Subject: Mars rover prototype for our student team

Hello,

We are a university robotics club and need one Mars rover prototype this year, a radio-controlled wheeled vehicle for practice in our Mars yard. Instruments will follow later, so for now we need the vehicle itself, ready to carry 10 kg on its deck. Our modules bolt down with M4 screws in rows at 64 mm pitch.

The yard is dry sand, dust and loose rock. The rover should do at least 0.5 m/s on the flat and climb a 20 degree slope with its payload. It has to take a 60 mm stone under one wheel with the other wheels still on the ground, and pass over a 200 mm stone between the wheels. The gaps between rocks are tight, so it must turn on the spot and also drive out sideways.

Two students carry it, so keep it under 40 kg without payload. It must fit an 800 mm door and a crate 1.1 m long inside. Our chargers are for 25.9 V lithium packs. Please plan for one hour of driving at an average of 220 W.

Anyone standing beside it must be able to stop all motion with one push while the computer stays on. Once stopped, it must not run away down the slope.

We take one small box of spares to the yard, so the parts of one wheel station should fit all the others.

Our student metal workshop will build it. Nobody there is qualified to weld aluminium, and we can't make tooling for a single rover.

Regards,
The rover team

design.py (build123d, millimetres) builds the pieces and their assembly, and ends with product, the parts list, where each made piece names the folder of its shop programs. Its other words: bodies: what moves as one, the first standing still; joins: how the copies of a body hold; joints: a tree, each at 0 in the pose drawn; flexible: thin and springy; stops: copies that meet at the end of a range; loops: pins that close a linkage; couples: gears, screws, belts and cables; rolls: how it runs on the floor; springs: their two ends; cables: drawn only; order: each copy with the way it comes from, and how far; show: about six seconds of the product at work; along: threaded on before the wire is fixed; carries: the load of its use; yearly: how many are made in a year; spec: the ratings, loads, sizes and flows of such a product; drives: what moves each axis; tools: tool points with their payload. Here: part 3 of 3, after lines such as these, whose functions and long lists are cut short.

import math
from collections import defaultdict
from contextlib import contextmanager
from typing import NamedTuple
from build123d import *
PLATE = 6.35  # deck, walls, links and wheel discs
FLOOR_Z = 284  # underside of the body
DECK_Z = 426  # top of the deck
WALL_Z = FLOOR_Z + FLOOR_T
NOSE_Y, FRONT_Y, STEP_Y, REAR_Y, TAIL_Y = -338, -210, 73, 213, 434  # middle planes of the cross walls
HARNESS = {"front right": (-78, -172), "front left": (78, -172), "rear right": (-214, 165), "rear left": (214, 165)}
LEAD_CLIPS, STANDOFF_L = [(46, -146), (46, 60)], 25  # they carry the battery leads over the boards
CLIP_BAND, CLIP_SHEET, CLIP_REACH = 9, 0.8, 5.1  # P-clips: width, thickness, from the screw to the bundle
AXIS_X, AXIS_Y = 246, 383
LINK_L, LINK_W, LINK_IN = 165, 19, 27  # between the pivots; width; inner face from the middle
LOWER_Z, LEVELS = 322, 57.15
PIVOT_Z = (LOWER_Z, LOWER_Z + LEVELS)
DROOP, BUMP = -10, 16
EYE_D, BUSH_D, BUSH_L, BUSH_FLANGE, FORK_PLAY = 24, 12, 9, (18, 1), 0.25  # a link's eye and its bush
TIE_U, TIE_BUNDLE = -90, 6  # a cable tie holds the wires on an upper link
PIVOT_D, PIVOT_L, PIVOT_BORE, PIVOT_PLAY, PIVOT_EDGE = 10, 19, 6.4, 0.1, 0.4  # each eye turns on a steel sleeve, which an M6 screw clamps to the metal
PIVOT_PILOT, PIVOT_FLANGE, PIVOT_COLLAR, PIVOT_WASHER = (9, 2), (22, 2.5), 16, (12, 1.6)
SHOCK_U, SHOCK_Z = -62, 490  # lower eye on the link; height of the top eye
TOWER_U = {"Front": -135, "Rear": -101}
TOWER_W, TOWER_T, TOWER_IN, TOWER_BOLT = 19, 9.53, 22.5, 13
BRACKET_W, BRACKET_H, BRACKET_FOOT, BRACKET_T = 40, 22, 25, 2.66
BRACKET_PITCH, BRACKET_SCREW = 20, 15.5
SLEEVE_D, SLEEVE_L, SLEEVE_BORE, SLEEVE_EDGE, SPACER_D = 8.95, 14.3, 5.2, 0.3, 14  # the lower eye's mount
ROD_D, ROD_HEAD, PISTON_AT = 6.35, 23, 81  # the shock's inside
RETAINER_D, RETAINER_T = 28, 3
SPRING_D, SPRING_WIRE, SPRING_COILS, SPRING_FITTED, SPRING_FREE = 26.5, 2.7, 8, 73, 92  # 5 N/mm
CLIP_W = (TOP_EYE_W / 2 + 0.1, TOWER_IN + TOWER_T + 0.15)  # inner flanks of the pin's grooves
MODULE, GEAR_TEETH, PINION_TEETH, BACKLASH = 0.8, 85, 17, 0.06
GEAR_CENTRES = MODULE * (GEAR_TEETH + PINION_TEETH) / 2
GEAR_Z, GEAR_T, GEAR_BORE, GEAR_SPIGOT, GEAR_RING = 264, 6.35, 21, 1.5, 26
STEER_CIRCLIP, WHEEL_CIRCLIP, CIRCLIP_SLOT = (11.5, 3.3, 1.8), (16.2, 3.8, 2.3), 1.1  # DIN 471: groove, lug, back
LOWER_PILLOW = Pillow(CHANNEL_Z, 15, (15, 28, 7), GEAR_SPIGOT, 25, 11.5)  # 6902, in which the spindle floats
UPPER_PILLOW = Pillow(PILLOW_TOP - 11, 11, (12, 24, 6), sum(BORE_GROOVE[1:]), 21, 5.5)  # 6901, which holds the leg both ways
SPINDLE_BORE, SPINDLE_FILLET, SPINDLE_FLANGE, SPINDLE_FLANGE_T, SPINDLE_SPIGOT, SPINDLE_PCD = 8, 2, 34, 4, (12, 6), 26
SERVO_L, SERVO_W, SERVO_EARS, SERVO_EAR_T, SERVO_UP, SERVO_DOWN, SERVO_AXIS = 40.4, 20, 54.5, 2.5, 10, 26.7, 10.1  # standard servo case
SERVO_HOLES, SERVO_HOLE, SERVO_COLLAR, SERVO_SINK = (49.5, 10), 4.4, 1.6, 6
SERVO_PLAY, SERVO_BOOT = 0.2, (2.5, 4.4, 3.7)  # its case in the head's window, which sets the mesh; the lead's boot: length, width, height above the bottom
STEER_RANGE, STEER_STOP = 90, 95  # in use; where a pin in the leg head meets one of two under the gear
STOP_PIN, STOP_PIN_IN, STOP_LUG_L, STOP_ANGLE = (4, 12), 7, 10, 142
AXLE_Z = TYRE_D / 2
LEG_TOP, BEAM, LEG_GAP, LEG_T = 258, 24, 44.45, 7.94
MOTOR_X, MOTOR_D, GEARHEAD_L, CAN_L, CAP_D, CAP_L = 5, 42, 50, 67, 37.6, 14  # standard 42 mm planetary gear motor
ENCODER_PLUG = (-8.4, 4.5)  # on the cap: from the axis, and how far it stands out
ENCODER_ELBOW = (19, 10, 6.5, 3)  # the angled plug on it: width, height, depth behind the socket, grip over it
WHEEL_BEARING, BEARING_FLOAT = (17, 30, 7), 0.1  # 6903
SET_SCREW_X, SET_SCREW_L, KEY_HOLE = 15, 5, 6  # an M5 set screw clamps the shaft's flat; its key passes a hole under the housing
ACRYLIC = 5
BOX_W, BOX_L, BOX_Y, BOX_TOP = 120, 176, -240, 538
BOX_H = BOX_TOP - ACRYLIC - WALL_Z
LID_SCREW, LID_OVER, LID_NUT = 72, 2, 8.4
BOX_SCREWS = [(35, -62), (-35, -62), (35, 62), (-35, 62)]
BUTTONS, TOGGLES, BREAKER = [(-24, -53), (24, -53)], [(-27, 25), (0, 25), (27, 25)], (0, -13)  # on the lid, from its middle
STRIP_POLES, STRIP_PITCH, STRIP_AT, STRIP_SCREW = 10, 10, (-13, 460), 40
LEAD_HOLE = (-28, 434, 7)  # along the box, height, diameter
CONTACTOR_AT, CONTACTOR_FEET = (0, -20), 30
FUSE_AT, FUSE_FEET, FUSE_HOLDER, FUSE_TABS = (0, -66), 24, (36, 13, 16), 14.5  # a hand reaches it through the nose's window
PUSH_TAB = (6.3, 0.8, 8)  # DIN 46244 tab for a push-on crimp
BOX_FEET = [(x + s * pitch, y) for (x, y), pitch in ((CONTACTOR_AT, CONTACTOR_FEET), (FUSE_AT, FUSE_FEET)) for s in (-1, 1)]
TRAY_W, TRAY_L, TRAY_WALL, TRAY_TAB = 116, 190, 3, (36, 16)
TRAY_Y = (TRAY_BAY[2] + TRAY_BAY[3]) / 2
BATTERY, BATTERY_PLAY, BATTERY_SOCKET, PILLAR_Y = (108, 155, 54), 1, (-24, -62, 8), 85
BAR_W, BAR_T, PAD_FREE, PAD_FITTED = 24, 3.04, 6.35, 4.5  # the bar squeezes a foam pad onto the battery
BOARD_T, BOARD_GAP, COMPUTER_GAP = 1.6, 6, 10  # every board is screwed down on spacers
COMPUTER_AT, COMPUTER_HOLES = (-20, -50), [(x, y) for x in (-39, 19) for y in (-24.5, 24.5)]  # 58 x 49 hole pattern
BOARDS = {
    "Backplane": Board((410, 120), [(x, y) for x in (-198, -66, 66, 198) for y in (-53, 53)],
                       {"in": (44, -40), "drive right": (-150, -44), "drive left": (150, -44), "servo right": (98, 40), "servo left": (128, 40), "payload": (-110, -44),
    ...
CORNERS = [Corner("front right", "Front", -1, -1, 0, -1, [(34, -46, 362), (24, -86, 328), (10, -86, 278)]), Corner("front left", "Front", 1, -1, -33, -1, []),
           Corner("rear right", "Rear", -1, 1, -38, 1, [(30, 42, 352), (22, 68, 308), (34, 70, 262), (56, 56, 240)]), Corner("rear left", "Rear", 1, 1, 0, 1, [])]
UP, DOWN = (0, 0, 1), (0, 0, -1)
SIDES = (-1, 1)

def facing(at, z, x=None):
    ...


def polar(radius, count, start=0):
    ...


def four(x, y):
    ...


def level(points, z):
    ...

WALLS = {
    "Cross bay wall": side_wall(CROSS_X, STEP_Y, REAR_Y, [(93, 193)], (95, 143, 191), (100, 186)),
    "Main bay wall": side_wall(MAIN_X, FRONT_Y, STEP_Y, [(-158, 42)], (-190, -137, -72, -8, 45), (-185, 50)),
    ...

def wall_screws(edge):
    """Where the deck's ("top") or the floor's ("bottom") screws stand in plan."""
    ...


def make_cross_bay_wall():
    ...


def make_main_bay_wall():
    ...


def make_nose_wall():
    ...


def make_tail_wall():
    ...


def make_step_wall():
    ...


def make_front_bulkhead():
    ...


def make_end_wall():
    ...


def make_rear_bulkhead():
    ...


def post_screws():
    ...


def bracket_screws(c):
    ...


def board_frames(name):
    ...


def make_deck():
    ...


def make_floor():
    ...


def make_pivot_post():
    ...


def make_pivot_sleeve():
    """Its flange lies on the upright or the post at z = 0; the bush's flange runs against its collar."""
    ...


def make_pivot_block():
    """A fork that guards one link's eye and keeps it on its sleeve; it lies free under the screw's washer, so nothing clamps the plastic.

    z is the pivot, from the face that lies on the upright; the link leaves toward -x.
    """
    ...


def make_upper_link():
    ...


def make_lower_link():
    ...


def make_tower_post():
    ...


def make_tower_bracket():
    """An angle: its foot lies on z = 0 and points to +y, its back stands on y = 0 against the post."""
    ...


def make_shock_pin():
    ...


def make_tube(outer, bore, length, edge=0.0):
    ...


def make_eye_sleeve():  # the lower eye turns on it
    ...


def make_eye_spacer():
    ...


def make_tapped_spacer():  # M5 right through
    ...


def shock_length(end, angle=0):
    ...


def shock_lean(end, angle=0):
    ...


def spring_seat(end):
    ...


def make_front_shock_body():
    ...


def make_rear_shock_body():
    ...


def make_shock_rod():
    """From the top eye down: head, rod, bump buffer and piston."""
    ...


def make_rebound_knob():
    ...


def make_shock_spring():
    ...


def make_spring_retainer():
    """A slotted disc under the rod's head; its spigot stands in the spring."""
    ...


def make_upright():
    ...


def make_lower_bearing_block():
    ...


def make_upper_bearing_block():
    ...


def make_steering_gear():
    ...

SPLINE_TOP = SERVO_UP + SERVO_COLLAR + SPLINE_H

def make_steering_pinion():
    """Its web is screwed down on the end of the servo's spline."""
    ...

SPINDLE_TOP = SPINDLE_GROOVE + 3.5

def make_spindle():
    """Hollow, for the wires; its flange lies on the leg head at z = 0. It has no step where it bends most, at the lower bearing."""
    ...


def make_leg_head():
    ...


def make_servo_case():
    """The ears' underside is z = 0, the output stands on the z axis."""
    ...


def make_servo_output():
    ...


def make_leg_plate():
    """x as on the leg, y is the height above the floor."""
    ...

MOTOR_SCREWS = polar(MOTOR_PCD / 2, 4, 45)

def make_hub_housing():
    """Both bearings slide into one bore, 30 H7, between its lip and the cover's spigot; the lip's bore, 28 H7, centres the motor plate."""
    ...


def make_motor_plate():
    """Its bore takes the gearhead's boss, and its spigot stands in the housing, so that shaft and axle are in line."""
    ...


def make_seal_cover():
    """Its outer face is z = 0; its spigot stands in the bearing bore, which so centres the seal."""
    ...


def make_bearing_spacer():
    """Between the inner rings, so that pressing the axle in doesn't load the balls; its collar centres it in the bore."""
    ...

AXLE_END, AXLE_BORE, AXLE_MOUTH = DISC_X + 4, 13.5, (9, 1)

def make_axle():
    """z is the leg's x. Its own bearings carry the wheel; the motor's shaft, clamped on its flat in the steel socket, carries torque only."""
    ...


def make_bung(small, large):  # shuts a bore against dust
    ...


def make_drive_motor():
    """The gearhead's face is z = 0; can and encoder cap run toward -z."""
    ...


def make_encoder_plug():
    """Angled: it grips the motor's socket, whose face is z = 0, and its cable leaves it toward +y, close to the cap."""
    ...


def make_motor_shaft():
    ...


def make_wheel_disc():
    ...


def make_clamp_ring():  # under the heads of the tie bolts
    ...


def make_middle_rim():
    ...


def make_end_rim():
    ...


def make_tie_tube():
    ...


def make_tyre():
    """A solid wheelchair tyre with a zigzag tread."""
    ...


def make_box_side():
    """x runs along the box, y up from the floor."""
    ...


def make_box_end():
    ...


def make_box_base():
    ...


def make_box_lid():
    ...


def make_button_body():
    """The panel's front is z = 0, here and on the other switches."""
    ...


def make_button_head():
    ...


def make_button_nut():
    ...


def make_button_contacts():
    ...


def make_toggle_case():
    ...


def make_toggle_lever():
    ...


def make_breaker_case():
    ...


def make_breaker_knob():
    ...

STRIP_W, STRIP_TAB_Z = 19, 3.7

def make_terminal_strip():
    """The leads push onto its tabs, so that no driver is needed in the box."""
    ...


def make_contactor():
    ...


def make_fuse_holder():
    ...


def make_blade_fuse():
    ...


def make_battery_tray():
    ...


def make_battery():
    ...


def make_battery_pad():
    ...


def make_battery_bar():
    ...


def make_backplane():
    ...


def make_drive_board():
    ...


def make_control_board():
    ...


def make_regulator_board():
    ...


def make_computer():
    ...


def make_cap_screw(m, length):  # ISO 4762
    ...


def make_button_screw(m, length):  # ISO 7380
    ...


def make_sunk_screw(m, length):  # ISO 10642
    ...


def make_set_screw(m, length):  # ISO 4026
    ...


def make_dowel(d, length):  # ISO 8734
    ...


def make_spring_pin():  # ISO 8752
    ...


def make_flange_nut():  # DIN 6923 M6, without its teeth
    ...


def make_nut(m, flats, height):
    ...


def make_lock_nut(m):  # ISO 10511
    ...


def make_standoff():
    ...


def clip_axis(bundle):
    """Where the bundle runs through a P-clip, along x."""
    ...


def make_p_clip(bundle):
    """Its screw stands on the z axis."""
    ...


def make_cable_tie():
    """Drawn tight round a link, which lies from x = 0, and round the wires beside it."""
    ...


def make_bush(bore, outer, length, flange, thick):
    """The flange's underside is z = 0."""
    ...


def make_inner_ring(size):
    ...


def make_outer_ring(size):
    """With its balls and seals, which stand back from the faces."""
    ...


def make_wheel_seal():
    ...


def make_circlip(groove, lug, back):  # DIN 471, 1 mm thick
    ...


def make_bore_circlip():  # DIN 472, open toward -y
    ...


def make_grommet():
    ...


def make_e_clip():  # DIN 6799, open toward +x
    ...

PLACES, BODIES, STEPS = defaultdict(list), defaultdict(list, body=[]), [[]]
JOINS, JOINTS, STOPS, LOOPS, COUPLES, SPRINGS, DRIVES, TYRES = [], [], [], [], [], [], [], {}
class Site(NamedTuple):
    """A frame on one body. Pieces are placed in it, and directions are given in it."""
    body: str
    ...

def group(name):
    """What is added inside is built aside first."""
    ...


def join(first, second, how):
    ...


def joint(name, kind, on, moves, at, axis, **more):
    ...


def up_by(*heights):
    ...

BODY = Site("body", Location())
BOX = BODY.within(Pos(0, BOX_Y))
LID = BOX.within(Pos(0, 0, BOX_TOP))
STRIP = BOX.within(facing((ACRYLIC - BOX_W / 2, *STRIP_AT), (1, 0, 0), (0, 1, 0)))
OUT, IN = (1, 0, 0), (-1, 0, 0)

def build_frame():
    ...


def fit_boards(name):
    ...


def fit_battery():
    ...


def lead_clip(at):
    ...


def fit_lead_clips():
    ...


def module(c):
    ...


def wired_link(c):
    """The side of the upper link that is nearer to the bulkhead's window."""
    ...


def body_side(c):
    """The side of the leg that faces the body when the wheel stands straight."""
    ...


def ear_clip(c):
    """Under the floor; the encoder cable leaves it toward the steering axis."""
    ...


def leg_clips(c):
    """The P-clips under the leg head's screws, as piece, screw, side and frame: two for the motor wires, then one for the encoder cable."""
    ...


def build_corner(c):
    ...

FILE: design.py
def fit_shock(c):
    m, u, outside = module(c), TOWER_U[c.end], TOWER_IN + TOWER_T
    base, across = m.base, m.base.way(0, -1, 0)
    for s in SIDES:
        base.add("Tower bracket", [Location((u - BRACKET_PITCH / 2, s * outside, DECK_Z), (0, 0, 90 - 90 * s))], UP, 20)
    BODY.screw("Cap screw M4x8", level(bracket_screws(c), DECK_Z + BRACKET_T), UP)
    for s in SIDES:
        base.add("Tower post", [facing((u, s * TOWER_IN, DECK_Z), (0, s, 0), (-s, 0, 0))], UP, 30)
        base.screw("Cap screw M5x10", [(u, s * (outside + BRACKET_T), DECK_Z + TOWER_BOLT)], (0, s, 0))
    axis = Vector(u - SHOCK_U, 0, SHOCK_Z - LOWER_Z).normalized()
    tube, rod = [Site(f"{c.name} shock {part}", base.frame * facing(eye, axis, (axis.Z, 0, -axis.X)))
                 for part, eye in (("body", (SHOCK_U, 0, LOWER_Z)), ("rod", (u, 0, SHOCK_Z)))]
    seat = spring_seat(c.end)
    with group(f"{c.name} shock") as shock:
        unit = tube.step(tube.place(f"{c.end} shock body", Pos()) + rod.place(f"{c.end} shock rod", Pos()))
        spring = rod.add("Shock spring", up_by(seat - shock_length(c.end)), UP, 120)
        rod.add("Spring retainer", up_by(-ROD_HEAD - RETAINER_T), path=[rod.way(0, 0, 1.4), rod.way(-30, 0, 0)], aside={unit[1]: rod.way(0, 0, 1.5)})  # the rod is drawn out
        join(rod.add("Rebound knob", [facing((7, 0, -15), OUT)], OUT, 15), unit[1:], "press")  # comes with the shock and turns in it
        m.arm.add("Eye sleeve", [facing((SHOCK_U, -SLEEVE_L / 2, LOWER_Z), (0, 1, 0))], (0, 1, 0), 25)
    tube.step(shock, UP, 200)
    for s, spacer, screw in zip(SIDES, ("Tapped spacer", "Eye spacer"), ("M5x16", "M5x50")):
        m.arm.add(spacer, [facing((SHOCK_U, s * SLEEVE_L / 2, LOWER_Z), (0, s, 0))], path=[[0, 0, -20], base.way(0, s * 60, 0)])
        m.arm.screw(f"Countersunk screw {screw}", [(SHOCK_U, s * (LINK_IN + PLATE), LOWER_Z)], (0, s, 0))
    pin = base.add("Shock pin", [facing((u, 0, SHOCK_Z), (0, 1, 0))], (0, 1, 0), 80)
    join(base.add("E-clip", [facing((u, s * w, SHOCK_Z), (0, s, 0), DOWN) for s in SIDES for w in CLIP_W], UP, 20), pin, "snap")
    swings = [shock_lean(c.end, a) - shock_lean(c.end) for a in range(DROOP, BUMP + 1)]
    joint(f"{c.name} shock swing", "hinge", base, rod, rod.at(0, 0, 0), across, range=[min(swings), max(swings)])
    joint(f"{c.name} shock stroke", "slide", rod, tube, tube.at(0, 0, 0), tube.way(*UP), range=[shock_length(c.end) - shock_length(c.end, a) for a in (DROOP, BUMP)])
    LOOPS.append({"between": [tube.body, m.arm.body], "at": tube.at(0, 0, 0), "axis": across})
    STOPS.extend({"joint": f"{c.name} suspension", "at": a, "between": unit} for a in (DROOP, BUMP))
    SPRINGS.append({"copy": spring[0], "from": [tube.body, tube.at(0, 0, seat)], "to": [rod.body, tube.at(0, 0, seat + SPRING_FITTED)]})


def fit_switches():
    LID.add("Box lid", up_by(-ACRYLIC))
    for colour, at in zip(("Red", "Yellow"), BUTTONS):
        button, head = LID.within(Pos(*at)), Site(f"{colour.lower()} button", LID.frame * Pos(*at))
        button.step(button.place("Stop button body", Pos()) + head.place(f"{colour} button head", Pos()), UP, 25)
        button.add("Stop button nut", up_by(-ACRYLIC - 6), DOWN, 15)
        button.add("Stop button contacts", [Pos()], DOWN, 15)
        joint(head.body, "slide", button, head, button.at(0, 0, 20), list(DOWN), range=[0, 5])
    for kind, knob, spots in (("Toggle switch", "Toggle lever", TOGGLES), ("Breaker", "Breaker knob", [BREAKER])):
        for at in spots:
            switch = LID.within(Pos(*at))
            switch.add(kind, [Pos()], DOWN, 20)
            switch.add("Panel nut M12", [Pos()], UP, 15)
            switch.add(knob, [Pos()], UP, 15)


def build_switch_box():
    floor, edge = BOX.within(Pos(0, 0, WALL_Z)), (BOX_W - ACRYLIC) / 2
    with group("switch box") as box:
        base = floor.add("Box base", [Pos()])
        ends = floor.add("Box end", [facing((0, s * (BOX_L - ACRYLIC) / 2 + ACRYLIC / 2, 0), (0, -1, 0), OUT) for s in SIDES], UP, 20)
        join(ends, base, "glue")
        for s in SIDES:
            join(floor.add("Box side", [facing((s * edge - ACRYLIC / 2, 0, 0), OUT, (0, 1, 0))], (s, 0, 0), 20), base + ends, "glue")
            if s < 0:
                STRIP.add("Terminal strip", [Pos()], UP, 20)
                STRIP.screw("Cap screw M3x12", [(k * STRIP_SCREW, 0, 2.5) for k in SIDES], UP)
                STRIP.add("Lock nut M3", [facing((k * STRIP_SCREW, 0, -ACRYLIC), DOWN) for k in SIDES], DOWN, 10)
    floor.step(box, UP, 150)
    floor.screw("Button screw M4x10", level(BOX_SCREWS, ACRYLIC), UP)
    floor.add("Contactor", [Pos(*CONTACTOR_AT, ACRYLIC)], UP, 260)
    holder = floor.add("Fuse holder", [Pos(*FUSE_AT, ACRYLIC)], UP, 260)
    floor.screw("Button screw M4x12", level(BOX_FEET, ACRYLIC + 3), UP)
    join(floor.add("Blade fuse", [Pos(*FUSE_AT, ACRYLIC + FUSE_HOLDER[2])], UP, 15), holder, "press")
    for s in SIDES:
        floor.add("Nut M3", [Pos(s * edge, k * LID_SCREW, BOX_H - LID_NUT) for k in SIDES], (s, 0, 0), 12)
    with group("lid") as lid:
        fit_switches()
    LID.step(lid, UP, 80)
    LID.screw("Button screw M3x16", level(four(edge, LID_SCREW), 0), UP)


def build_rover():
    build_frame()
    for name in ("Backplane", "Drive board", "Control board"):
        fit_boards(name)
    fit_lead_clips()
    fit_battery()
    for c in CORNERS:
        build_corner(c)
    BODY.add("Deck", up_by(DECK_Z - PLATE), UP, 40)
    BODY.screw("Countersunk screw M3x12", level(wall_screws("top"), DECK_Z), UP)
    BODY.screw("Countersunk screw M5x16", level(post_screws(), DECK_Z), UP)
    for c in CORNERS:
        fit_shock(c)
    build_switch_box()
    fit_boards("Regulator board")


build_rover()


RED, BLACK, YELLOW = "#b81c14 rubber", "black rubber", "#e8c020 plastic"
HEAVY, POWER, LIGHT, SHEATHED, TWIN, ENCODER, SERVO_LEAD, CRIMP = 5, 3, 2.2, 3.5, 5.2, 6, 3.4, 6  # diameters
WIRE_CLIP, CABLE_CLIP, LEAD_CLIP = 5, ENCODER, 2 * HEAVY  # the bundles that the P-clips grip
BACK, FORTH = (0, 1, 0), (0, -1, 0)
SPANS = {  # each encoder cable hangs in a loop 330 long between its two clips, which come 275 apart at most: u, w toward the body, z
    "front left": [(-160, 4, 262), (-148, 78, 214), (-118, 108, 218), (-92, 88, 256), (-104, 38, 282)],
    "rear right": [(-156, 14, 252), (-168, 94, 228), (-136, 118, 228), (-104, 98, 252), (-102, 46, 280)],
    "rear left": [(-148, 24, 272), (-144, 84, 240), (-116, 82, 220), (-92, 40, 234), (-96, -26, 280)],
    "front right": [(-148, 24, 272), (-144, 84, 240), (-116, 82, 220), (-92, 40, 234), (-96, -26, 280)],
}


def via(site, *points):
    """Points of a route on one body; a fourth entry is the cable's direction there."""
    return [(site.body, Vector(site.at(*p[:3])), Vector(site.way(*p[3])).normalized() if p[3:] else None) for p in points]


def port(name, plug, way, copy=0, across=0):
    x, y = BOARDS[name].ports[plug]
    return via(BODY.within(board_frames(name)[copy]), (x + across, y, BOARD_T, way))


def above(plug, height):
    body, at, way = plug[0]
    return [(body, at + Vector(0, 0, height), way)]


def directed(route):
    ways = [(b[1] - a[1]).normalized() for a, b in zip(route, route[1:])]
    return [(body, at, (a + b).normalized() if way is None else way) for (body, at, way), a, b in zip(route, ways[:1] + ways, ways + ways[-1:])]


def cable(d, finish, route):
    return [{"d": d, "finish": finish, "through": [[body, [round(v, 2) for v in at], [round(v, 3) for v in way]] for body, at, way in directed(route)]}]


def pair(d, route, first, last, colours=(RED, BLACK)):
    """Two wires side by side; `first` and `last` lead from the middle to the first wire's terminal at each end. Where these lie crosswise, the pair ends in half a twist."""
    route, side, offsets = directed(route), Vector(first), []
    for _, _, way in route:
        side = (side - way * side.dot(way)).normalized()
        offsets.append(side * (d / 2 + 0.05))
    if side.dot(Vector(last)) < 0:
        for k, twist in ((-3, 60), (-2, 120)):
            offsets[k] = offsets[k].rotate(Axis((0, 0, 0), route[k][2]), twist)
    offsets[0], offsets[-1] = Vector(first), Vector(last)
    return [wire for s, colour in zip((1, -1), colours) for wire in cable(d, colour, [(body, at + off * s, way) for (body, at, way), off in zip(route, offsets)])]


def through_clip(site, bundle, way, across=0):
    """Both mouths of a P-clip; `way` is the cable's direction in the product."""
    sign, (_, y, z) = math.copysign(1, Vector(site.way(*OUT)).dot(Vector(way))), clip_axis(bundle)
    return via(site, *[(k * sign * CLIP_BAND / 2, y + across, z, (sign, 0, 0)) for k in SIDES])


def slack_turn(x, y, radius, start, top, bottom, turns=1):
    """Slack wound about an upright axis, so that the box's lid can be lifted off with its leads on."""
    plan = polar(radius, 6, start) * turns
    return via(BODY, *[(x + dx, y + dy, top + (bottom - top) * k / (len(plan) - 1)) for k, (dx, dy) in enumerate(plan)])


def crimp(terminal):
    """The yellow sleeve of a crimp, at the terminal that a lead leaves."""
    body, at, way = terminal[0]
    return cable(CRIMP, YELLOW, [(body, at, way), (body, at + way * 12, way)])


def corner_cables(c):
    """The crimped contacts pass the spindle singly, and their housings are clipped on afterwards.

    Each encoder cable is clipped to the leg above the tyre, and the span before that clip is long enough for both steering stops at full droop.
    """
    m, board, s, clips = module(c), int(c.sx > 0), wired_link(c), [clip[-1] for clip in leg_clips(c)]
    link, inward = Site(f"{c.name} upper link {'ab'[s > 0]}", m.base.frame), m.leg.way(*IN)
    end = MOTOR_X - GEARHEAD_L - CAN_L
    wall = FRONT_Y if c.end == "Front" else REAR_Y

    def to_upright(rise):
        tied = [(TIE_U + du, s * (LINK_IN + PLATE + TIE_BUNDLE / 2), PIVOT_Z[1] - 0.8 + 0.45 * rise, OUT) for du in (-6, 6)]
        return (via(BODY, (c.sx * 162, wall, 362 + rise)) + via(m.base, (-160, s * 56, 376 + rise)) + via(link, *tied, (-50, s * 38, 392 + rise))
                + via(m.upright, (-22, s * 16, 406 + rise)))

    def down_spindle(x):
        return via(m.upright, (x, 0, 392, DOWN), (x, 0, LEG_TOP + SPINDLE_TOP + 1, DOWN)) + via(Site(m.leg.body, m.base.frame), (x, 0, LEG_TOP - BEAM + 4, DOWN))

    inside = via(BODY, (c.sx * 156, -193, 335)) if c.end == "Front" else via(BODY, (c.sx * 158, 62, 335), (c.sx * 161, 140, 350))
    if c.loop:
        past = via(m.upright, (6, s * 2, 401), (13, 0, 380), (28, c.side * 12, 364), *c.loop) + via(m.leg, (38, c.side * 36, 255))
    else:
        past = down_spindle(1.4) + via(m.leg, (6, c.side * 14, 225), (24, c.side * 32, 230), (33, c.side * 35, 245))
    along = through_clip(clips[1], WIRE_CLIP, inward)
    along = along + via(m.leg, (-60, c.side * 38, 236), (-112, c.side * 44, 230)) if leg_clips(c)[1][1] == 1 else via(m.leg, (-45, c.side * 38, 249)) + along
    motor = (port("Drive board", f"{c.end} motor", UP, board) + inside + to_upright(0) + past + through_clip(clips[0], WIRE_CLIP, inward) + along
             + via(m.leg, (-124, c.side * 26, 220), (-119, c.side * 4, 170), (end - 3, 0, AXLE_Z + MOTOR_D / 2 + 5, DOWN)))
    plug = port("Drive board", f"{c.end} servo", UP, board)
    x, y, _ = plug[0][1]
    inside = via(BODY, (x, y + c.sy * 22, 326)) + via(BODY, (c.sx * 164, 70, 343), (c.sx * 166, 140, 356)) * (c.end == "Rear")
    servo = plug + inside + to_upright(6) + down_spindle(0 if c.loop else -1.3)
    servo += via(m.leg, (-13, 0, 226, IN), (SERVO_AXIS + SERVO_BOOT[0] - GEAR_CENTRES, 0, LEG_TOP - SERVO_SINK - SERVO_DOWN + SERVO_BOOT[2], IN))
    plug = port("Drive board", f"{c.end} encoder", UP, board)
    (x, y, _), (hx, hy), side = plug[0][1], HARNESS[c.name], body_side(c)
    hole = via(BODY, (hx, hy, FLOOR_Z + 14, DOWN), (hx, hy, FLOOR_Z - 6, DOWN))
    back = end - CAP_L - ENCODER_PLUG[1] - ENCODER_ELBOW[2] / 2  # the cable runs up close to the motor's end
    socket = via(m.leg, (back, 0, AXLE_Z + ENCODER_PLUG[0] + ENCODER_ELBOW[1] / 2, DOWN))
    if c.end == "Front":
        inside = [(0.65 * x + 0.35 * hx, -136, 316), (hx + c.sx * 18, -165, 320)]
        below = [(74, -186, 252), (82, -218, 258)]
    else:
        inside = [(x, -15, 330), (c.sx * 172, 60, 325), (c.sx * 192, 128, 332)]
        below = [(208, 150, 254), (164, 146, 248), (116, 172, 248), (94, 208, 262)]
    under = via(BODY, *[(c.sx * px, py, pz) for px, py, pz in below])
    span = via(m.base, *[(u, side * w, z) for u, w, z in SPANS[c.name]])
    hanging = (via(BODY, *inside) + hole + under + through_clip(ear_clip(c), CABLE_CLIP, m.base.way(*OUT)) + span + through_clip(clips[2], CABLE_CLIP, DOWN)
               + via(m.leg, (-116, side * 36, 205), (-130, side * 22, 160), (back, side * 4, 125)))
    return pair(LIGHT, motor, (-2.5 * c.sy, 0, 0), m.leg.way(0, 5, 0)) + cable(SERVO_LEAD, BLACK, servo) + cable(ENCODER, BLACK, plug + hanging + socket)


def supply_cables():
    (x, y, high), studs = BATTERY_SOCKET, WALL_Z + ACRYLIC + 64
    socket = (x, TRAY_Y + y, WALL_Z + TRAY_WALL + BATTERY[2] + high)
    battery = lambda side: via(BODY.within(Pos(*socket) * Pos(side * 3.6, 0)), (0, 0, 0, UP), (0, -22, 22, FORTH), (0, -58, 22, FORTH))
    clipped = lambda side, way: [p for at in LEAD_CLIPS[::way[1]] for p in through_clip(lead_clip(at), LEAD_CLIP, way, side * HEAVY / 2)]
    breaker = lambda side, way: via(LID, (BREAKER[0], BREAKER[1] + side * 13, -68, way))
    stud = lambda side, way: via(BOX, (CONTACTOR_AT[0] + side * 11, CONTACTOR_AT[1], studs, way))
    plus, minus = port("Backplane", "in", DOWN, across=-3.6), port("Backplane", "in", DOWN, across=3.6)
    cables = (cable(HEAVY, RED, battery(-1) + via(BODY, (-4, 140, 340), (28, 90, 322)) + clipped(1, FORTH) + via(BODY, (28, -176, 324), (24, -210, 330), (2, -230, 342))
                    + slack_turn(0, -208, 24, 270, 436, 356)[::-1] + breaker(1, UP))
              + cable(HEAVY, RED, breaker(-1, DOWN) + slack_turn(-6, -288, 24, 120, 442, 390) + stud(-1, DOWN))
              + cable(HEAVY, RED, stud(1, UP) + via(BODY, (14, -236, 381), (36, -192, 338)) + clipped(-1, BACK) + via(BODY, (40, 82, 320)) + plus)
              + cable(HEAVY, BLACK, battery(1) + via(BODY, (14, 160, 350), (42, 120, 336)) + above(minus, 16) + minus))
    for copy, side in enumerate(("right", "left")):
        s = 2 * copy - 1
        cables += pair(POWER, port("Backplane", f"drive {side}", UP) + via(BODY, (s * 146, 76, 326), (s * 146, 0, 324)) + port("Drive board", "in", DOWN, copy), (3.6, 0, 0), (3.6, 0, 0))
        start, end = port("Control board", f"bus {side}", UP), port("Drive board", "bus", DOWN, copy)
        a, b = start[0][1], end[0][1]
        cables += cable(SHEATHED, BLACK, start + via(BODY, *[(*tuple(a + (b - a) * k)[:2], 318) for k in (0.3, 0.7)]) + end)
        start = port("Backplane", f"run {side}", UP)
        cables += cable(SHEATHED, BLACK, start + via(BODY, (start[0][1].X + s * 10, 160, 322), (s * 120, 40, 340), (s * 150 - 16, -104, 336)) + port("Drive board", "run", DOWN, copy))
        for lane, plug in enumerate(("Rear out", "Front out", "in")):
            start, x, z = port("Regulator board", plug, UP, copy), 56.5 + 5.5 * copy, DECK_Z + 2.8 + 5.4 * lane
            px, py, _ = start[0][1]
            deck = via(BODY, (px - 22, py - 14, 460), *[(x, 290, z, FORTH)] * (copy == 0), (x, 204, z, FORTH), (x, 184 - 5.4 * lane, 406, DOWN))
            if plug == "in":
                end = port("Backplane", f"servo {side}", DOWN)
                cables += cable(TWIN, BLACK, start + deck + above(end, 22) + end)
            else:
                end = port("Drive board", plug.replace("out", "servo in"), DOWN, copy)
                ex, ey, _ = end[0][1]
                cables += cable(TWIN, BLACK, start + deck + via(BODY, (x, 160, 348 + 6 * lane), (s * 112, 60, 328 + 6 * lane), (ex, ey + 26, 326 + 6 * lane)) + end)
    start = port("Regulator board", "Front out", UP, 2)
    cables += cable(TWIN, BLACK, start + via(BODY, (91, 156, 456), (84, 134, 432), (80, 128, 380), (68, 70, 326), (62, -36, 324)) + port("Control board", "in", DOWN))
    header = via(BODY.within(board_frames("Control board")[0]), (COMPUTER_AT[0] - 22, COMPUTER_AT[1] + 24.5, 2 * BOARD_T + COMPUTER_GAP + 8, DOWN))
    return cables + cable(SHEATHED, BLACK, port("Control board", "computer", UP) + via(BODY, (-20, -53, 316, UP), (-31, -62, 330)) + header)

def switch_cables():
    pole = lambda k, side, way: via(STRIP, (STRIP_PITCH * (k - (STRIP_POLES - 1) / 2), side * (STRIP_W / 2 + PUSH_TAB[2]), STRIP_TAB_Z, (0, way[2], 0)))
    toggle = lambda k, side, way: via(LID, (TOGGLES[k][0], TOGGLES[k][1] + side * 10.5, -33, way))
    button = lambda k, side, way: via(LID, (BUTTONS[k][0] - 7, BUTTONS[k][1] + side * 14, -44, way))
    coil = lambda side, way: via(BOX, (CONTACTOR_AT[0] + side * 5, CONTACTOR_AT[1] - 14, WALL_Z + ACRYLIC + 60, way))
    fuse = lambda side, way: via(BOX, (FUSE_AT[0] + side * FUSE_TABS, FUSE_AT[1], WALL_Z + ACRYLIC + FUSE_HOLDER[2] + PUSH_TAB[2], way))
    regulator = lambda across: via(BODY, (-30 + across, -152, 350), (26 + across, -20, 334), (70 + across, 110, 342), (118 + across, 136, 395), (124 + across, 152, 450),
                                   (128 + across, 200, 464)) + port("Regulator board", "in", DOWN, 2, across)
    festoon = lambda y: via(BODY, (-42, y, 491), (-32, y, 478), (-33, y, 448), (-23, y, 436), (-14, y, 450), (-24, y, 484))  # slack for lifting the lid
    minus, live = port("Backplane", "in", DOWN, across=3.6), via(BOX, (CONTACTOR_AT[0] - 11, CONTACTOR_AT[1], WALL_Z + ACRYLIC + 64, UP))
    red = [live + via(BODY, (-20, -274, 368), (-18, -298, 350)) + fuse(-1, DOWN),
           fuse(1, UP) + via(BODY, (4, -316, 350), (-36, -308, 372), (-46, -250, 400)) + pole(7, -1, UP),
           pole(7, 1, UP) + festoon(-227) + toggle(0, -1, UP),
           toggle(0, 1, DOWN) + via(BODY, (-13.5, -215, 489)) + toggle(1, -1, UP),
           pole(9, 1, UP) + festoon(-206) + toggle(0, 1, UP),
           pole(9, -1, DOWN) + via(BODY, (-44, -196, 395)) + regulator(3.6),
           toggle(1, 1, DOWN) + via(BODY, (-12, -222, 470), (-27, -260, 468)) + button(0, 1, UP),
           button(0, -1, DOWN) + via(BODY, (-7, -307, 464)) + button(1, -1, UP),
           button(1, 1, DOWN) + slack_turn(32, -292, 20, 150, 462, 384, 2) + via(BODY, (14, -272, 372)) + coil(1, DOWN)]
    black = [pole(2, -1, DOWN) + via(BODY, (-44, -250, 395), (-30, -195, 365)) + regulator(-3.6),
             pole(2, -1, DOWN) + via(BODY, (-40, -250, 390), (-18, -152, 346), (44, -20, 328), (50, 76, 338)) + above(minus, 18) + minus]
    stop = coil(0, UP) + via(BODY, (22, -282, 372), (38, -250, 356), (8, -152, 326), (-6, 0, 326), (-10, 156, 324)) + port("Backplane", "coil", DOWN)
    mode = toggle(2, 0, DOWN) + slack_turn(30, -192, 19, 270, 474, 410, 2) + via(BODY, (26, -178, 376), (34, -150, 352), (58, -126, 322)) + port("Control board", "mode", DOWN)
    # A spare lead with a yellow crimp starts at a dead pole and lies over the deck's edge.
    spare = pole(4, -1, DOWN) + via(BODY, (-41, -259, 412), (-28, -264, 423), *[(x, BOX_Y + LEAD_HOLE[0], LEAD_HOLE[1], IN) for x in (-46, -62)],
                                    (-100, -284, 450), (-124, -322, 450), (-141, -377, 430), (-130, -402, 418))
    crimps = [pole(k, 1, UP) for k in (7, 9)] + [pole(k, -1, DOWN) for k in (2, 4, 7, 9)] + [button(0, -1, DOWN), button(1, 1, DOWN), via(BODY, (-130, -402, 418, (10, -11, -4)))]
    return ([wire for route in red for wire in cable(LIGHT, RED, route)] + [wire for route in black for wire in cable(LIGHT, BLACK, route)]
            + pair(LIGHT, stop, (5, 0, 0), (-1.25, 0, 0)) + pair(1.6, mode, (0, 10.5, 0), (-1.25, 0, 0), (BLACK, BLACK)) + cable(POWER, BLACK, spare)
            + [sleeve for terminal in crimps for sleeve in crimp(terminal)])


def harness():
    return supply_cables() + switch_cables() + [wire for c in CORNERS for wire in corner_cables(c)]


# ================================================================ the product
def made(folder, material, finish):
    return {"folder": folder, "material": material, "finish": finish}


def bought(name, material, finish, grams, *threads):
    return {"bought": name, "material": material, "finish": finish, "grams": grams, **({"threads": list(threads)} if threads else {})}


def thread(male, d, pitch, z0, z1, x=0, y=0):
    return {"male": male, "d": d, "pitch": pitch, "from": [x, y, z0], "to": [x, y, z1]}


def copies(name, shape):
    return [at * shape for at in PLACES[name]]


def steer(angles):
    return {f"{c.name} steering": a - c.steered for c, a in zip(CORNERS, angles)}


def drive(distance):
    return {"roll": distance, **{f"{c.name} wheel": math.degrees(distance / AXLE_Z) for c in CORNERS if c.steered}}


def lift(corner):
    """One wheel rides over a stone."""
    return {f"{c.name} suspension": (BUMP - 2) * (c.name == corner) for c in CORNERS}


ALUMINIUM, GREY, BRONZE = "aluminium 6061-T6", "#70706c anodised aluminium", "#5f5a50 anodised aluminium"
SCREW_STANDARDS = {"Cap": "ISO4762", "Button": "ISO7380", "Countersunk": "ISO10642"}
BRIGHT_SCREWS = ("Button screw M2", "Button screw M3", "Button screw M4", "Button screw M5", "Countersunk screw M5")
SERVO = "five-turn steering servo, standard case, 7.4 V, 3.4 N m and 4 A at stall, 25-tooth spline, 20 AWG lead"
GEAR_MOTOR = "planetary gear motor 42 mm, 24 V, 60 rpm, 5 N m, encoder"  # 100:1, 2.8 A
STOP_BUTTON = "latching mushroom stop button, 22 mm hole, flat 40 mm head, two NC blocks, 10 A"
TOGGLE = "toggle switch M12, on-off, SPST, 15 A, red paddle"
MASTER_BREAKER = "circuit breaker switch M12, 40 A, 48 V DC"
SHOCKS = {end: f"oil shock absorber with a spring seat, {shock_length(end, DROOP):.0f} mm between the eyes" for end in TOWER_U}
SPIN = math.degrees(math.atan2(AXIS_Y, AXIS_X))  # each axle points to the rover's middle

if __name__ == "__main__":
    assembly = Compound(children=[
        *copies("Floor", make_floor()),  # Floor
        *copies("Deck", make_deck()),  # Deck
        *copies("Cross bay wall", make_cross_bay_wall()),  # Cross bay wall
        *copies("Main bay wall", make_main_bay_wall()),  # Main bay wall
        *copies("Nose wall", make_nose_wall()),  # Nose wall
        *copies("Tail wall", make_tail_wall()),  # Tail wall
        *copies("Step wall", make_step_wall()),  # Step wall
        *copies("Front bulkhead", make_front_bulkhead()),  # Front bulkhead
        *copies("End wall", make_end_wall()),  # End wall
        *copies("Rear bulkhead", make_rear_bulkhead()),  # Rear bulkhead
        *copies("Pivot post", make_pivot_post()),  # Pivot post
        *copies("Pivot sleeve", make_pivot_sleeve()),  # Pivot sleeve
        *copies("Inner pivot block", make_pivot_block()),  # Inner pivot block
        *copies("Outer pivot block", make_pivot_block()),  # Outer pivot block
        *copies("Upper link", make_upper_link()),  # Upper link
        *copies("Lower link", make_lower_link()),  # Lower link
        *copies("Tower post", make_tower_post()),  # Tower post
        *copies("Tower bracket", make_tower_bracket()),  # Tower bracket
        *copies("Shock pin", make_shock_pin()),  # Shock pin
        *copies("Eye sleeve", make_eye_sleeve()),  # Eye sleeve
        *copies("Eye spacer", make_eye_spacer()),  # Eye spacer
        *copies("Tapped spacer", make_tapped_spacer()),  # Tapped spacer
        *copies("Shock spring", make_shock_spring()),  # Shock spring
        *copies("Spring retainer", make_spring_retainer()),  # Spring retainer
        *copies("Upright", make_upright()),  # Upright
        *copies("Lower bearing block", make_lower_bearing_block()),  # Lower bearing block
        *copies("Upper bearing block", make_upper_bearing_block()),  # Upper bearing block
        *copies("Steering gear", make_steering_gear()),  # Steering gear
        *copies("Steering pinion", make_steering_pinion()),  # Steering pinion
        *copies("Spindle", make_spindle()),  # Spindle
        *copies("Leg head", make_leg_head()),  # Leg head
        *copies("Leg plate", make_leg_plate()),  # Leg plate
        *copies("Hub housing", make_hub_housing()),  # Hub housing
        *copies("Motor plate", make_motor_plate()),  # Motor plate
        *copies("Seal cover", make_seal_cover()),  # Seal cover
        *copies("Bearing spacer", make_bearing_spacer()),  # Bearing spacer
        *copies("Axle", make_axle()),  # Axle
        *copies("Wheel disc", make_wheel_disc()),  # Wheel disc
        *copies("Clamp ring", make_clamp_ring()),  # Clamp ring
        *copies("End rim", make_end_rim()),  # End rim
        *copies("Middle rim", make_middle_rim()),  # Middle rim
        *copies("Tie tube", make_tie_tube()),  # Tie tube
        *copies("Box base", make_box_base()),  # Box base
        *copies("Box end", make_box_end()),  # Box end
        *copies("Box side", make_box_side()),  # Box side
        *copies("Box lid", make_box_lid()),  # Box lid
        *copies("Battery tray", make_battery_tray()),  # Battery tray
        *copies("Battery bar", make_battery_bar()),  # Battery bar
        *copies("Backplane", make_backplane()),  # Backplane
        *copies("Drive board", make_drive_board()),  # Drive board
        *copies("Control board", make_control_board()),  # Control board
        *copies("Regulator board", make_regulator_board()),  # Regulator board
        *copies("Tyre", make_tyre()),  # Tyre
        *copies("Front shock body", make_front_shock_body()),  # Front shock body
        *copies("Front shock rod", make_shock_rod()),  # Front shock rod
        *copies("Rear shock body", make_rear_shock_body()),  # Rear shock body
        *copies("Rear shock rod", make_shock_rod()),  # Rear shock rod
        *copies("Rebound knob", make_rebound_knob()),  # Rebound knob
        *copies("Steering servo", make_servo_case()),  # Steering servo
        *copies("Steering servo output", make_servo_output()),  # Steering servo output
        *copies("Drive motor", make_drive_motor()),  # Drive motor
        *copies("Drive motor shaft", make_motor_shaft()),  # Drive motor shaft
        *copies("Encoder plug", make_encoder_plug()),  # Encoder plug
        *copies("Stop button body", make_button_body()),  # Stop button body
        *copies("Red button head", make_button_head()),  # Red button head
        *copies("Yellow button head", make_button_head()),  # Yellow button head
        *copies("Stop button nut", make_button_nut()),  # Stop button nut
        *copies("Stop button contacts", make_button_contacts()),  # Stop button contacts
        *copies("Toggle switch", make_toggle_case()),  # Toggle switch
        *copies("Toggle lever", make_toggle_lever()),  # Toggle lever
        *copies("Breaker", make_breaker_case()),  # Breaker
        *copies("Breaker knob", make_breaker_knob()),  # Breaker knob
        *copies("Panel nut M12", make_nut(12, 14, 2.5)),  # Panel nut M12
        *copies("Terminal strip", make_terminal_strip()),  # Terminal strip
        *copies("Contactor", make_contactor()),  # Contactor
        *copies("Fuse holder", make_fuse_holder()),  # Fuse holder
        *copies("Blade fuse", make_blade_fuse()),  # Blade fuse
        *copies("Battery", make_battery()),  # Battery
        *copies("Battery pad", make_battery_pad()),  # Battery pad
        *copies("Computer", make_computer()),  # Computer
        *copies("Bearing 6901 inner ring", make_inner_ring(UPPER_PILLOW.bearing)),  # Bearing 6901 inner ring
        *copies("Bearing 6901 outer ring", make_outer_ring(UPPER_PILLOW.bearing)),  # Bearing 6901 outer ring
        *copies("Bearing 6902 inner ring", make_inner_ring(LOWER_PILLOW.bearing)),  # Bearing 6902 inner ring
        *copies("Bearing 6902 outer ring", make_outer_ring(LOWER_PILLOW.bearing)),  # Bearing 6902 outer ring
        *copies("Bearing 6903 inner ring", make_inner_ring(WHEEL_BEARING)),  # Bearing 6903 inner ring
        *copies("Bearing 6903 outer ring", make_outer_ring(WHEEL_BEARING)),  # Bearing 6903 outer ring
        *copies("Wheel seal", make_wheel_seal()),  # Wheel seal
        *copies("Axle bung", make_bung(AXLE_BORE, 15.2)),  # Axle bung
        *copies("Housing bung", make_bung(KEY_HOLE, 7)),  # Housing bung
        *copies("Bush", make_bush(PIVOT_D, BUSH_D, BUSH_L, *BUSH_FLANGE)),  # Bush
        *copies("Cable bush", make_bush(6, SPINDLE_BORE + 0.3, 8, 12, 1)),  # Cable bush
        *copies("Wire clip", make_p_clip(WIRE_CLIP)),  # Wire clip
        *copies("Cable clip", make_p_clip(CABLE_CLIP)),  # Cable clip
        *copies("Lead clip", make_p_clip(LEAD_CLIP)),  # Lead clip
        *copies("Cable tie", make_cable_tie()),  # Cable tie
        *copies("Standoff", make_standoff()),  # Standoff
        *copies("Spring pin", make_spring_pin()),  # Spring pin
        *copies("Stop pin", make_dowel(*STOP_PIN)),  # Stop pin
        *copies("Stop lug", make_dowel(STOP_PIN[0], STOP_LUG_L)),  # Stop lug
        *copies("Bore circlip", make_bore_circlip()),  # Bore circlip
        *copies("Spindle circlip", make_circlip(*STEER_CIRCLIP)),  # Spindle circlip
        *copies("Axle circlip", make_circlip(*WHEEL_CIRCLIP)),  # Axle circlip
        *copies("E-clip", make_e_clip()),  # E-clip
        *copies("Grommet", make_grommet()),  # Grommet
        *copies("Board spacer", make_tube(6, 3.2, BOARD_GAP)),  # Board spacer
        *copies("Computer spacer", make_tube(5, 2.7, COMPUTER_GAP)),  # Computer spacer
        *copies("Washer M3", make_tube(7, 3.2, 0.5)),  # Washer M3
        *copies("Washer M6", make_tube(PIVOT_WASHER[0], PIVOT_BORE, PIVOT_WASHER[1])),  # Washer M6
        *copies("Nut M3", make_nut(3, 5.5, 2.4)),  # Nut M3
        *copies("Lock nut M2.5", make_lock_nut(2.5)),  # Lock nut M2.5
        *copies("Lock nut M3", make_lock_nut(3)),  # Lock nut M3
        *copies("Flange nut M6", make_flange_nut()),  # Flange nut M6
        *copies("Set screw M5x5", make_set_screw(5, SET_SCREW_L)),  # Set screw M5x5
        *copies("Cap screw M3x10", make_cap_screw(3, 10)),  # Cap screw M3x10
        *copies("Cap screw M3x12", make_cap_screw(3, 12)),  # Cap screw M3x12
        *copies("Cap screw M4x8", make_cap_screw(4, 8)),  # Cap screw M4x8
        *copies("Cap screw M4x25", make_cap_screw(4, 25)),  # Cap screw M4x25
        *copies("Cap screw M4x70", make_cap_screw(4, 70)),  # Cap screw M4x70
        *copies("Cap screw M4x100", make_cap_screw(4, 100)),  # Cap screw M4x100
        *copies("Cap screw M5x10", make_cap_screw(5, 10)),  # Cap screw M5x10
        *copies("Cap screw M5x12", make_cap_screw(5, 12)),  # Cap screw M5x12
        *copies("Button screw M2.5x16", make_button_screw(2.5, 16)),  # Button screw M2.5x16
        *copies("Button screw M3x8", make_button_screw(3, 8)),  # Button screw M3x8
        *copies("Button screw M3x10", make_button_screw(3, 10)),  # Button screw M3x10
        *copies("Button screw M3x12", make_button_screw(3, 12)),  # Button screw M3x12
        *copies("Button screw M3x16", make_button_screw(3, 16)),  # Button screw M3x16
        *copies("Button screw M4x8", make_button_screw(4, 8)),  # Button screw M4x8
        *copies("Button screw M4x10", make_button_screw(4, 10)),  # Button screw M4x10
        *copies("Button screw M4x12", make_button_screw(4, 12)),  # Button screw M4x12
        *copies("Button screw M4x16", make_button_screw(4, 16)),  # Button screw M4x16
        *copies("Button screw M5x12", make_button_screw(5, 12)),  # Button screw M5x12
        *copies("Button screw M6x30", make_button_screw(6, 30)),  # Button screw M6x30
        *copies("Button screw M6x35", make_button_screw(6, 35)),  # Button screw M6x35
        *copies("Countersunk screw M3x12", make_sunk_screw(3, 12)),  # Countersunk screw M3x12
        *copies("Countersunk screw M5x16", make_sunk_screw(5, 16)),  # Countersunk screw M5x16
        *copies("Countersunk screw M5x50", make_sunk_screw(5, 50)),  # Countersunk screw M5x50
    ])

product = {
    "name": "Student Mars rover",
    "yearly": 1,
    "pieces": {
        **{name: made(name.lower().replace(" ", "_"), material, finish) for names, material, finish in [
            (["Deck", "Pivot post", "Upper link", "Lower link", "Tower post", "Eye spacer", "Tapped spacer", "Upright", "Lower bearing block", "Upper bearing block",
              "Hub housing", "Motor plate", "Seal cover", "Bearing spacer", "Tie tube", "Battery bar"], ALUMINIUM, "aluminium"),
            (["Floor", *WALLS], ALUMINIUM, GREY),
            (["Leg plate", "Wheel disc", "Clamp ring"], ALUMINIUM, BRONZE),
            (["Leg head", "Spring retainer"], ALUMINIUM, "#1c1c1e anodised aluminium"),
            (["Steering gear"], "aluminium 7075-T6", "aluminium"),
            (["Spindle", "Axle", "Shock pin"], "alloy steel 42CrMo4", "zinc steel"),
            (["Pivot sleeve"], "stainless steel 420", "stainless steel"),
            (["Tower bracket"], "structural steel S355", "zinc steel"),
            (["Eye sleeve"], "stainless steel 303", "stainless steel"),
            (["Shock spring"], "spring steel", "zinc steel"),
            (["End rim", "Middle rim"], "PETG", "black plastic"),
            (["Battery tray"], "PETG", "white plastic"),
            (["Box base", "Box end", "Box side", "Box lid"], "acrylic", "clear"),
            (BOARDS, "FR4", "#1d7a4e plastic")] for name in names},
        "Inner pivot block": made("pivot_block", "PETG", "black plastic"),
        "Outer pivot block": made("pivot_block", "PETG", "#e8481c plastic"),
        "Tyre": bought("solid wheelchair tyre 8 x 1 1/4 inch", "polyurethane rubber", "#74786a rubber", 330),
        **{f"{end} shock body": bought(name, "aluminium", "black paint", 95) for end, name in SHOCKS.items()},
        **{f"{end} shock rod": bought(name, "steel", "blackened steel", 35) for end, name in SHOCKS.items()},
        "Rebound knob": bought("rebound adjuster knob, 11 mm, push-in stem", "aluminium", "#a02020 paint", 2),
        "Steering servo": bought(SERVO, "pa6, glass-filled", "black plastic", 66),
        "Steering servo output": bought(SERVO, "steel", "steel", 2, thread(False, 3, 0.5, SPLINE_TOP - 6.5, SPLINE_TOP)),
        "Steering pinion": bought(f"servo pinion, hardened steel, module {MODULE}, {PINION_TEETH} teeth, {GEAR_T} wide, 25-tooth spline", "hardened steel", "steel", 6),
        "Drive motor": bought(GEAR_MOTOR, "steel", "black paint", 700, *[thread(False, 4, 0.7, 0, -8, x, y) for x, y in MOTOR_SCREWS]),
        "Drive motor shaft": bought(GEAR_MOTOR, "steel", "steel", 12),
        "Encoder plug": bought("angled plug for the gear motor's encoder socket", "pa6", "black plastic", 2),
        "Stop button body": bought(STOP_BUTTON, "zinc", "chrome", 24, thread(True, 22, 1.5, -13, -0.5)),
        "Red button head": bought(STOP_BUTTON, "pa6", "red plastic", 14),
        "Yellow button head": bought(STOP_BUTTON, "pa6", "#f0c850 plastic", 14),
        "Stop button nut": bought(STOP_BUTTON, "pa6", "#ddd2bc plastic", 3, thread(False, 22, 1.5, 0, 6)),
        "Stop button contacts": bought(STOP_BUTTON, "pa6", "#ddd2bc plastic", 30),
        "Toggle switch": bought(TOGGLE, "thermoset plastic", "#c8c4c0 plastic", 22, thread(True, 12, 1, -5, 5)),
        "Toggle lever": bought(TOGGLE, "pa6", "#a02818 plastic", 2),
        "Breaker": bought(MASTER_BREAKER, "thermoset plastic", "#e0702c plastic", 60, thread(True, 12, 1, -5, 5)),
        "Breaker knob": bought(MASTER_BREAKER, "pa6", "#e0702c plastic", 3),
        "Panel nut M12": bought("panel nut M12 x 1, 14 across flats", "brass", "nickel plated", 1.2, thread(False, 12, 1, 0, 2.5)),
        "Terminal strip": bought("terminal strip, 10 poles, 10 mm pitch, 24 A, with 6.3 mm push-on tabs", "pa6", "white plastic", 30),
        "Fuse holder": bought("blade fuse holder, one way, screw feet, 6.3 mm tabs, 30 A, 32 V", "pa6", "black plastic", 12),
        "Blade fuse": bought("blade fuse 5 A, 32 V, ISO 8820-3", "pa6", "#c8862c plastic", 1.4),
        "Contactor": bought("DC contactor 60 A, coil 24 V (18 to 32 V) 3 W with suppressor", "pa6", "black plastic", 190),
        "Battery": bought("lithium-ion battery pack 25.9 V 10 Ah, with protection board, thermistor, 50 A fuse, XT60 socket and lifting loops", "lithium-ion cells", "black plastic", 1750),
        "Battery pad": bought(f"self-adhesive foam strip 19 x {PAD_FREE}", "foam", "black foam", 3),
        "Computer": bought("single-board computer with radio, 5 V 6 W, 85 x 56", "FR4", "#1d7a4e plastic", 55),
        **{f"Bearing {size} {ring} ring": {"bought": f"BEARING {size}"} for size in (6901, 6902, 6903) for ring in ("inner", "outer")},
        "Wheel seal": bought("rotary shaft seal 20 x 26 x 4, type G, nbr", "rubber NBR", "black rubber", 1.5),
        "Axle bung": bought("tapered rubber bung 13.5 to 15.2 x 8", "rubber", "black rubber", 1.5),
        "Housing bung": bought("tapered rubber bung 6 to 7 x 8", "rubber", "black rubber", 0.3),
        "Bush": bought("flanged composite bush 10 x 12 x 9, flange 18", "mild steel strip with sintered bronze and PTFE lining", "tin-plated steel", 3.39),
        "Cable bush": bought("soft flanged cable bush, push-in, for an 8 mm hole", "TPE", "black plastic", 0.3),
        **{piece: bought(f"P-clip {d} mm, band 9 wide, coated steel, M4", "steel", "black paint", 1 + d / 5)
           for piece, d in (("Wire clip", WIRE_CLIP), ("Cable clip", CABLE_CLIP), ("Lead clip", LEAD_CLIP))},
        "Cable tie": bought("cable tie 2.5 x 100, nylon, 80 N", "pa66", "black plastic", 0.25) | {"flexible": True},
        "Standoff": bought("hexagon standoff M4 x 25, male and female", "aluminium", "aluminium", 2.8, thread(True, 4, 0.7, 0, -5), thread(False, 4, 0.7, STANDOFF_L, STANDOFF_L - 8)),
        "Spring pin": bought("slotted spring pin ISO 8752 3 x 10, heavy duty, 6.32 kN", "spring steel", "oiled spring steel", 0.326) | {"flexible": True},
        "Stop pin": bought("hardened dowel pin 4 m6 x 12, steel, ISO 8734", "hardened steel, 60 HRC", "ground steel", 1.18),
        "Stop lug": bought("hardened dowel pin 4 m6 x 10, steel, ISO 8734", "hardened steel, 60 HRC", "ground steel", 0.99),
        "Flange nut M6": bought("serrated flange nut M6, class 8, zinc plated, DIN 6923", "steel, class 8", "zinc steel", 3.8, thread(False, 6, 1, 0, 6)),
        "Bore circlip": bought("bore circlip DIN 472 24 x 1.2, groove 25.2 x 1.3", "spring steel", "blackened spring steel", 1.38),
        "Spindle circlip": bought("shaft circlip DIN 471 12 x 1, groove 11.5 x 1.1", "spring steel", "blackened spring steel", 0.5),
        "Axle circlip": bought("shaft circlip DIN 471 17 x 1, groove 16.2 x 1.1", "spring steel", "blackened spring steel", 0.8),
        "Grommet": bought("slit rubber grommet for a 14 mm hole, gripping a 6 mm cable, 5 mm panel", "rubber", "black rubber", 0.8),
        "Board spacer": bought("aluminium round spacer M3 x 6, plain, outside 6", "aluminium", "aluminium", 0.33),
        "Computer spacer": bought("aluminium round spacer M2.5 x 10, plain, outside 5", "aluminium", "aluminium", 0.38),
        "Washer M3": {"bought": "ISO7089 M3"},
        "E-clip": {"bought": "DIN6799 5"},
        "Washer M6": {"bought": "ISO7089 M6", "finish": "blackened steel"},
        "Set screw M5x5": {"bought": "ISO4026 M5x5"},
        "Nut M3": {"bought": "ISO4032 M3"},
        **{f"Lock nut M{m}": {"bought": f"ISO10511 M{m}"} for m in (2.5, 3)},
        **{name: {"bought": f"{standard} {name.split()[-1]}", "finish": "zinc steel" if name.startswith(BRIGHT_SCREWS) else "blackened steel"}
           for head, standard in SCREW_STANDARDS.items() for name in PLACES if name.startswith(f"{head} screw")},
    },
    "bodies": dict(BODIES),
    "joins": JOINS,
    "joints": JOINTS,
    "stops": STOPS,
    "loops": LOOPS,
    "couples": COUPLES,
    "springs": SPRINGS,
    "drives": DRIVES,
    "tools": [{"on": "Deck-1", "at": [0, 0, DECK_Z], "payload_kg": 10}],
    "carries": [{"on": ["Deck-1"], "newtons": 100}],
    # Rails:
    #   25.9 V battery with its 50 A fuse -> 40 A master breaker -> 60 A contactor -> backplane.
    #   Motors, 25.9 V: backplane, one 20 A fuse a side -> drive board -> an H-bridge (8 A) and a red and black pair for each drive motor.
    #     A motor takes 2.8 A at 5 N m; each bridge measures its current and limits it to 6.5 A, which is the peak of 12 N m.
    #     A relay (10 A) stands between each bridge and its motor; when it drops, it takes the motor off the bridge and shorts it.
    #   Servos, 7.4 V, 5 A each: backplane, 5 A fuse -> regulator board, with a converter and a 5 A fuse for each servo -> 2 x 0.75 mm2 -> drive board
    #     -> JST VH plug (10 A) -> a 3 x 0.5 mm2 lead through the spindle. A servo takes 1.3 A at its rated torque and 4 A at stall; two stalled take 2.6 A from the backplane.
    #   Logic, 7.4 V, 2 A: contactor's live stud -> 5 A blade fuse -> terminal strip -> first toggle -> regulator board -> control board,
    #     which makes 5 V for the computer and 3.3 V for itself.
    #   Encoders, 3.3 V: from their drive board, by the thick black cables under the body.
    #   Stop circuit, 25.9 V, 0.2 A: the same fuse -> first and second toggle -> red button -> yellow button -> contactor coil, precharge and the four brake relays.
    #     Closing it charges the backplane through 10 ohms (3 A at most), and the backplane switches the coil on 0.2 s later.
    #     Either button cuts all eight motors and shorts the drive motors, even if the contactor has welded; the drive boards then report the weld.
    #     So stopped, or with no battery, it only creeps: under 0.1 m/s with its payload on 25 degrees.
    #   Red leads end on pin 2 (plus) of each XT60, on pin 1 of the coil plug, and on pin 1 of each motor plug, so that all four motors turn alike to their encoders.
    #   The third toggle is the control board's mode input. There are no fans and no friction brakes: on a slope it is parked with its wheels turned to an X.
    "cables": harness(),
    "order": STEPS[0],
    "rolls": {"along": [0, -1, 0], "wheels": [[f"{c.name} wheel", *TYRES[f"{c.name} wheel"]] for c in CORNERS if not c.steered]},
    "show": [{"move": steer([0, 0, 0, 0]), "seconds": 0.5},
             {"move": drive(250) | lift("front right"), "seconds": 0.7, "steady": True},
             {"move": drive(500) | lift("front left"), "seconds": 0.7, "steady": True},
             {"move": drive(750) | lift("rear right"), "seconds": 0.7, "steady": True},
             {"move": drive(1000) | lift("rear left"), "seconds": 0.7, "steady": True},
             {"move": steer([c.sx * c.sy * SPIN for c in CORNERS]) | lift(None), "seconds": 0.9},
             {"move": steer([c.sx * c.sy * STEER_RANGE for c in CORNERS]), "seconds": 0.5},
             {"move": steer([0, 0, 0, 0]), "seconds": 1.3},
             {"move": drive(600), "seconds": 0.9},
             {"move": {"red button": 5}, "seconds": 0.2}],
    "spec": {"grams": 30000, "volts": 25.9, "watts": 220, "run_hours": 1},
}
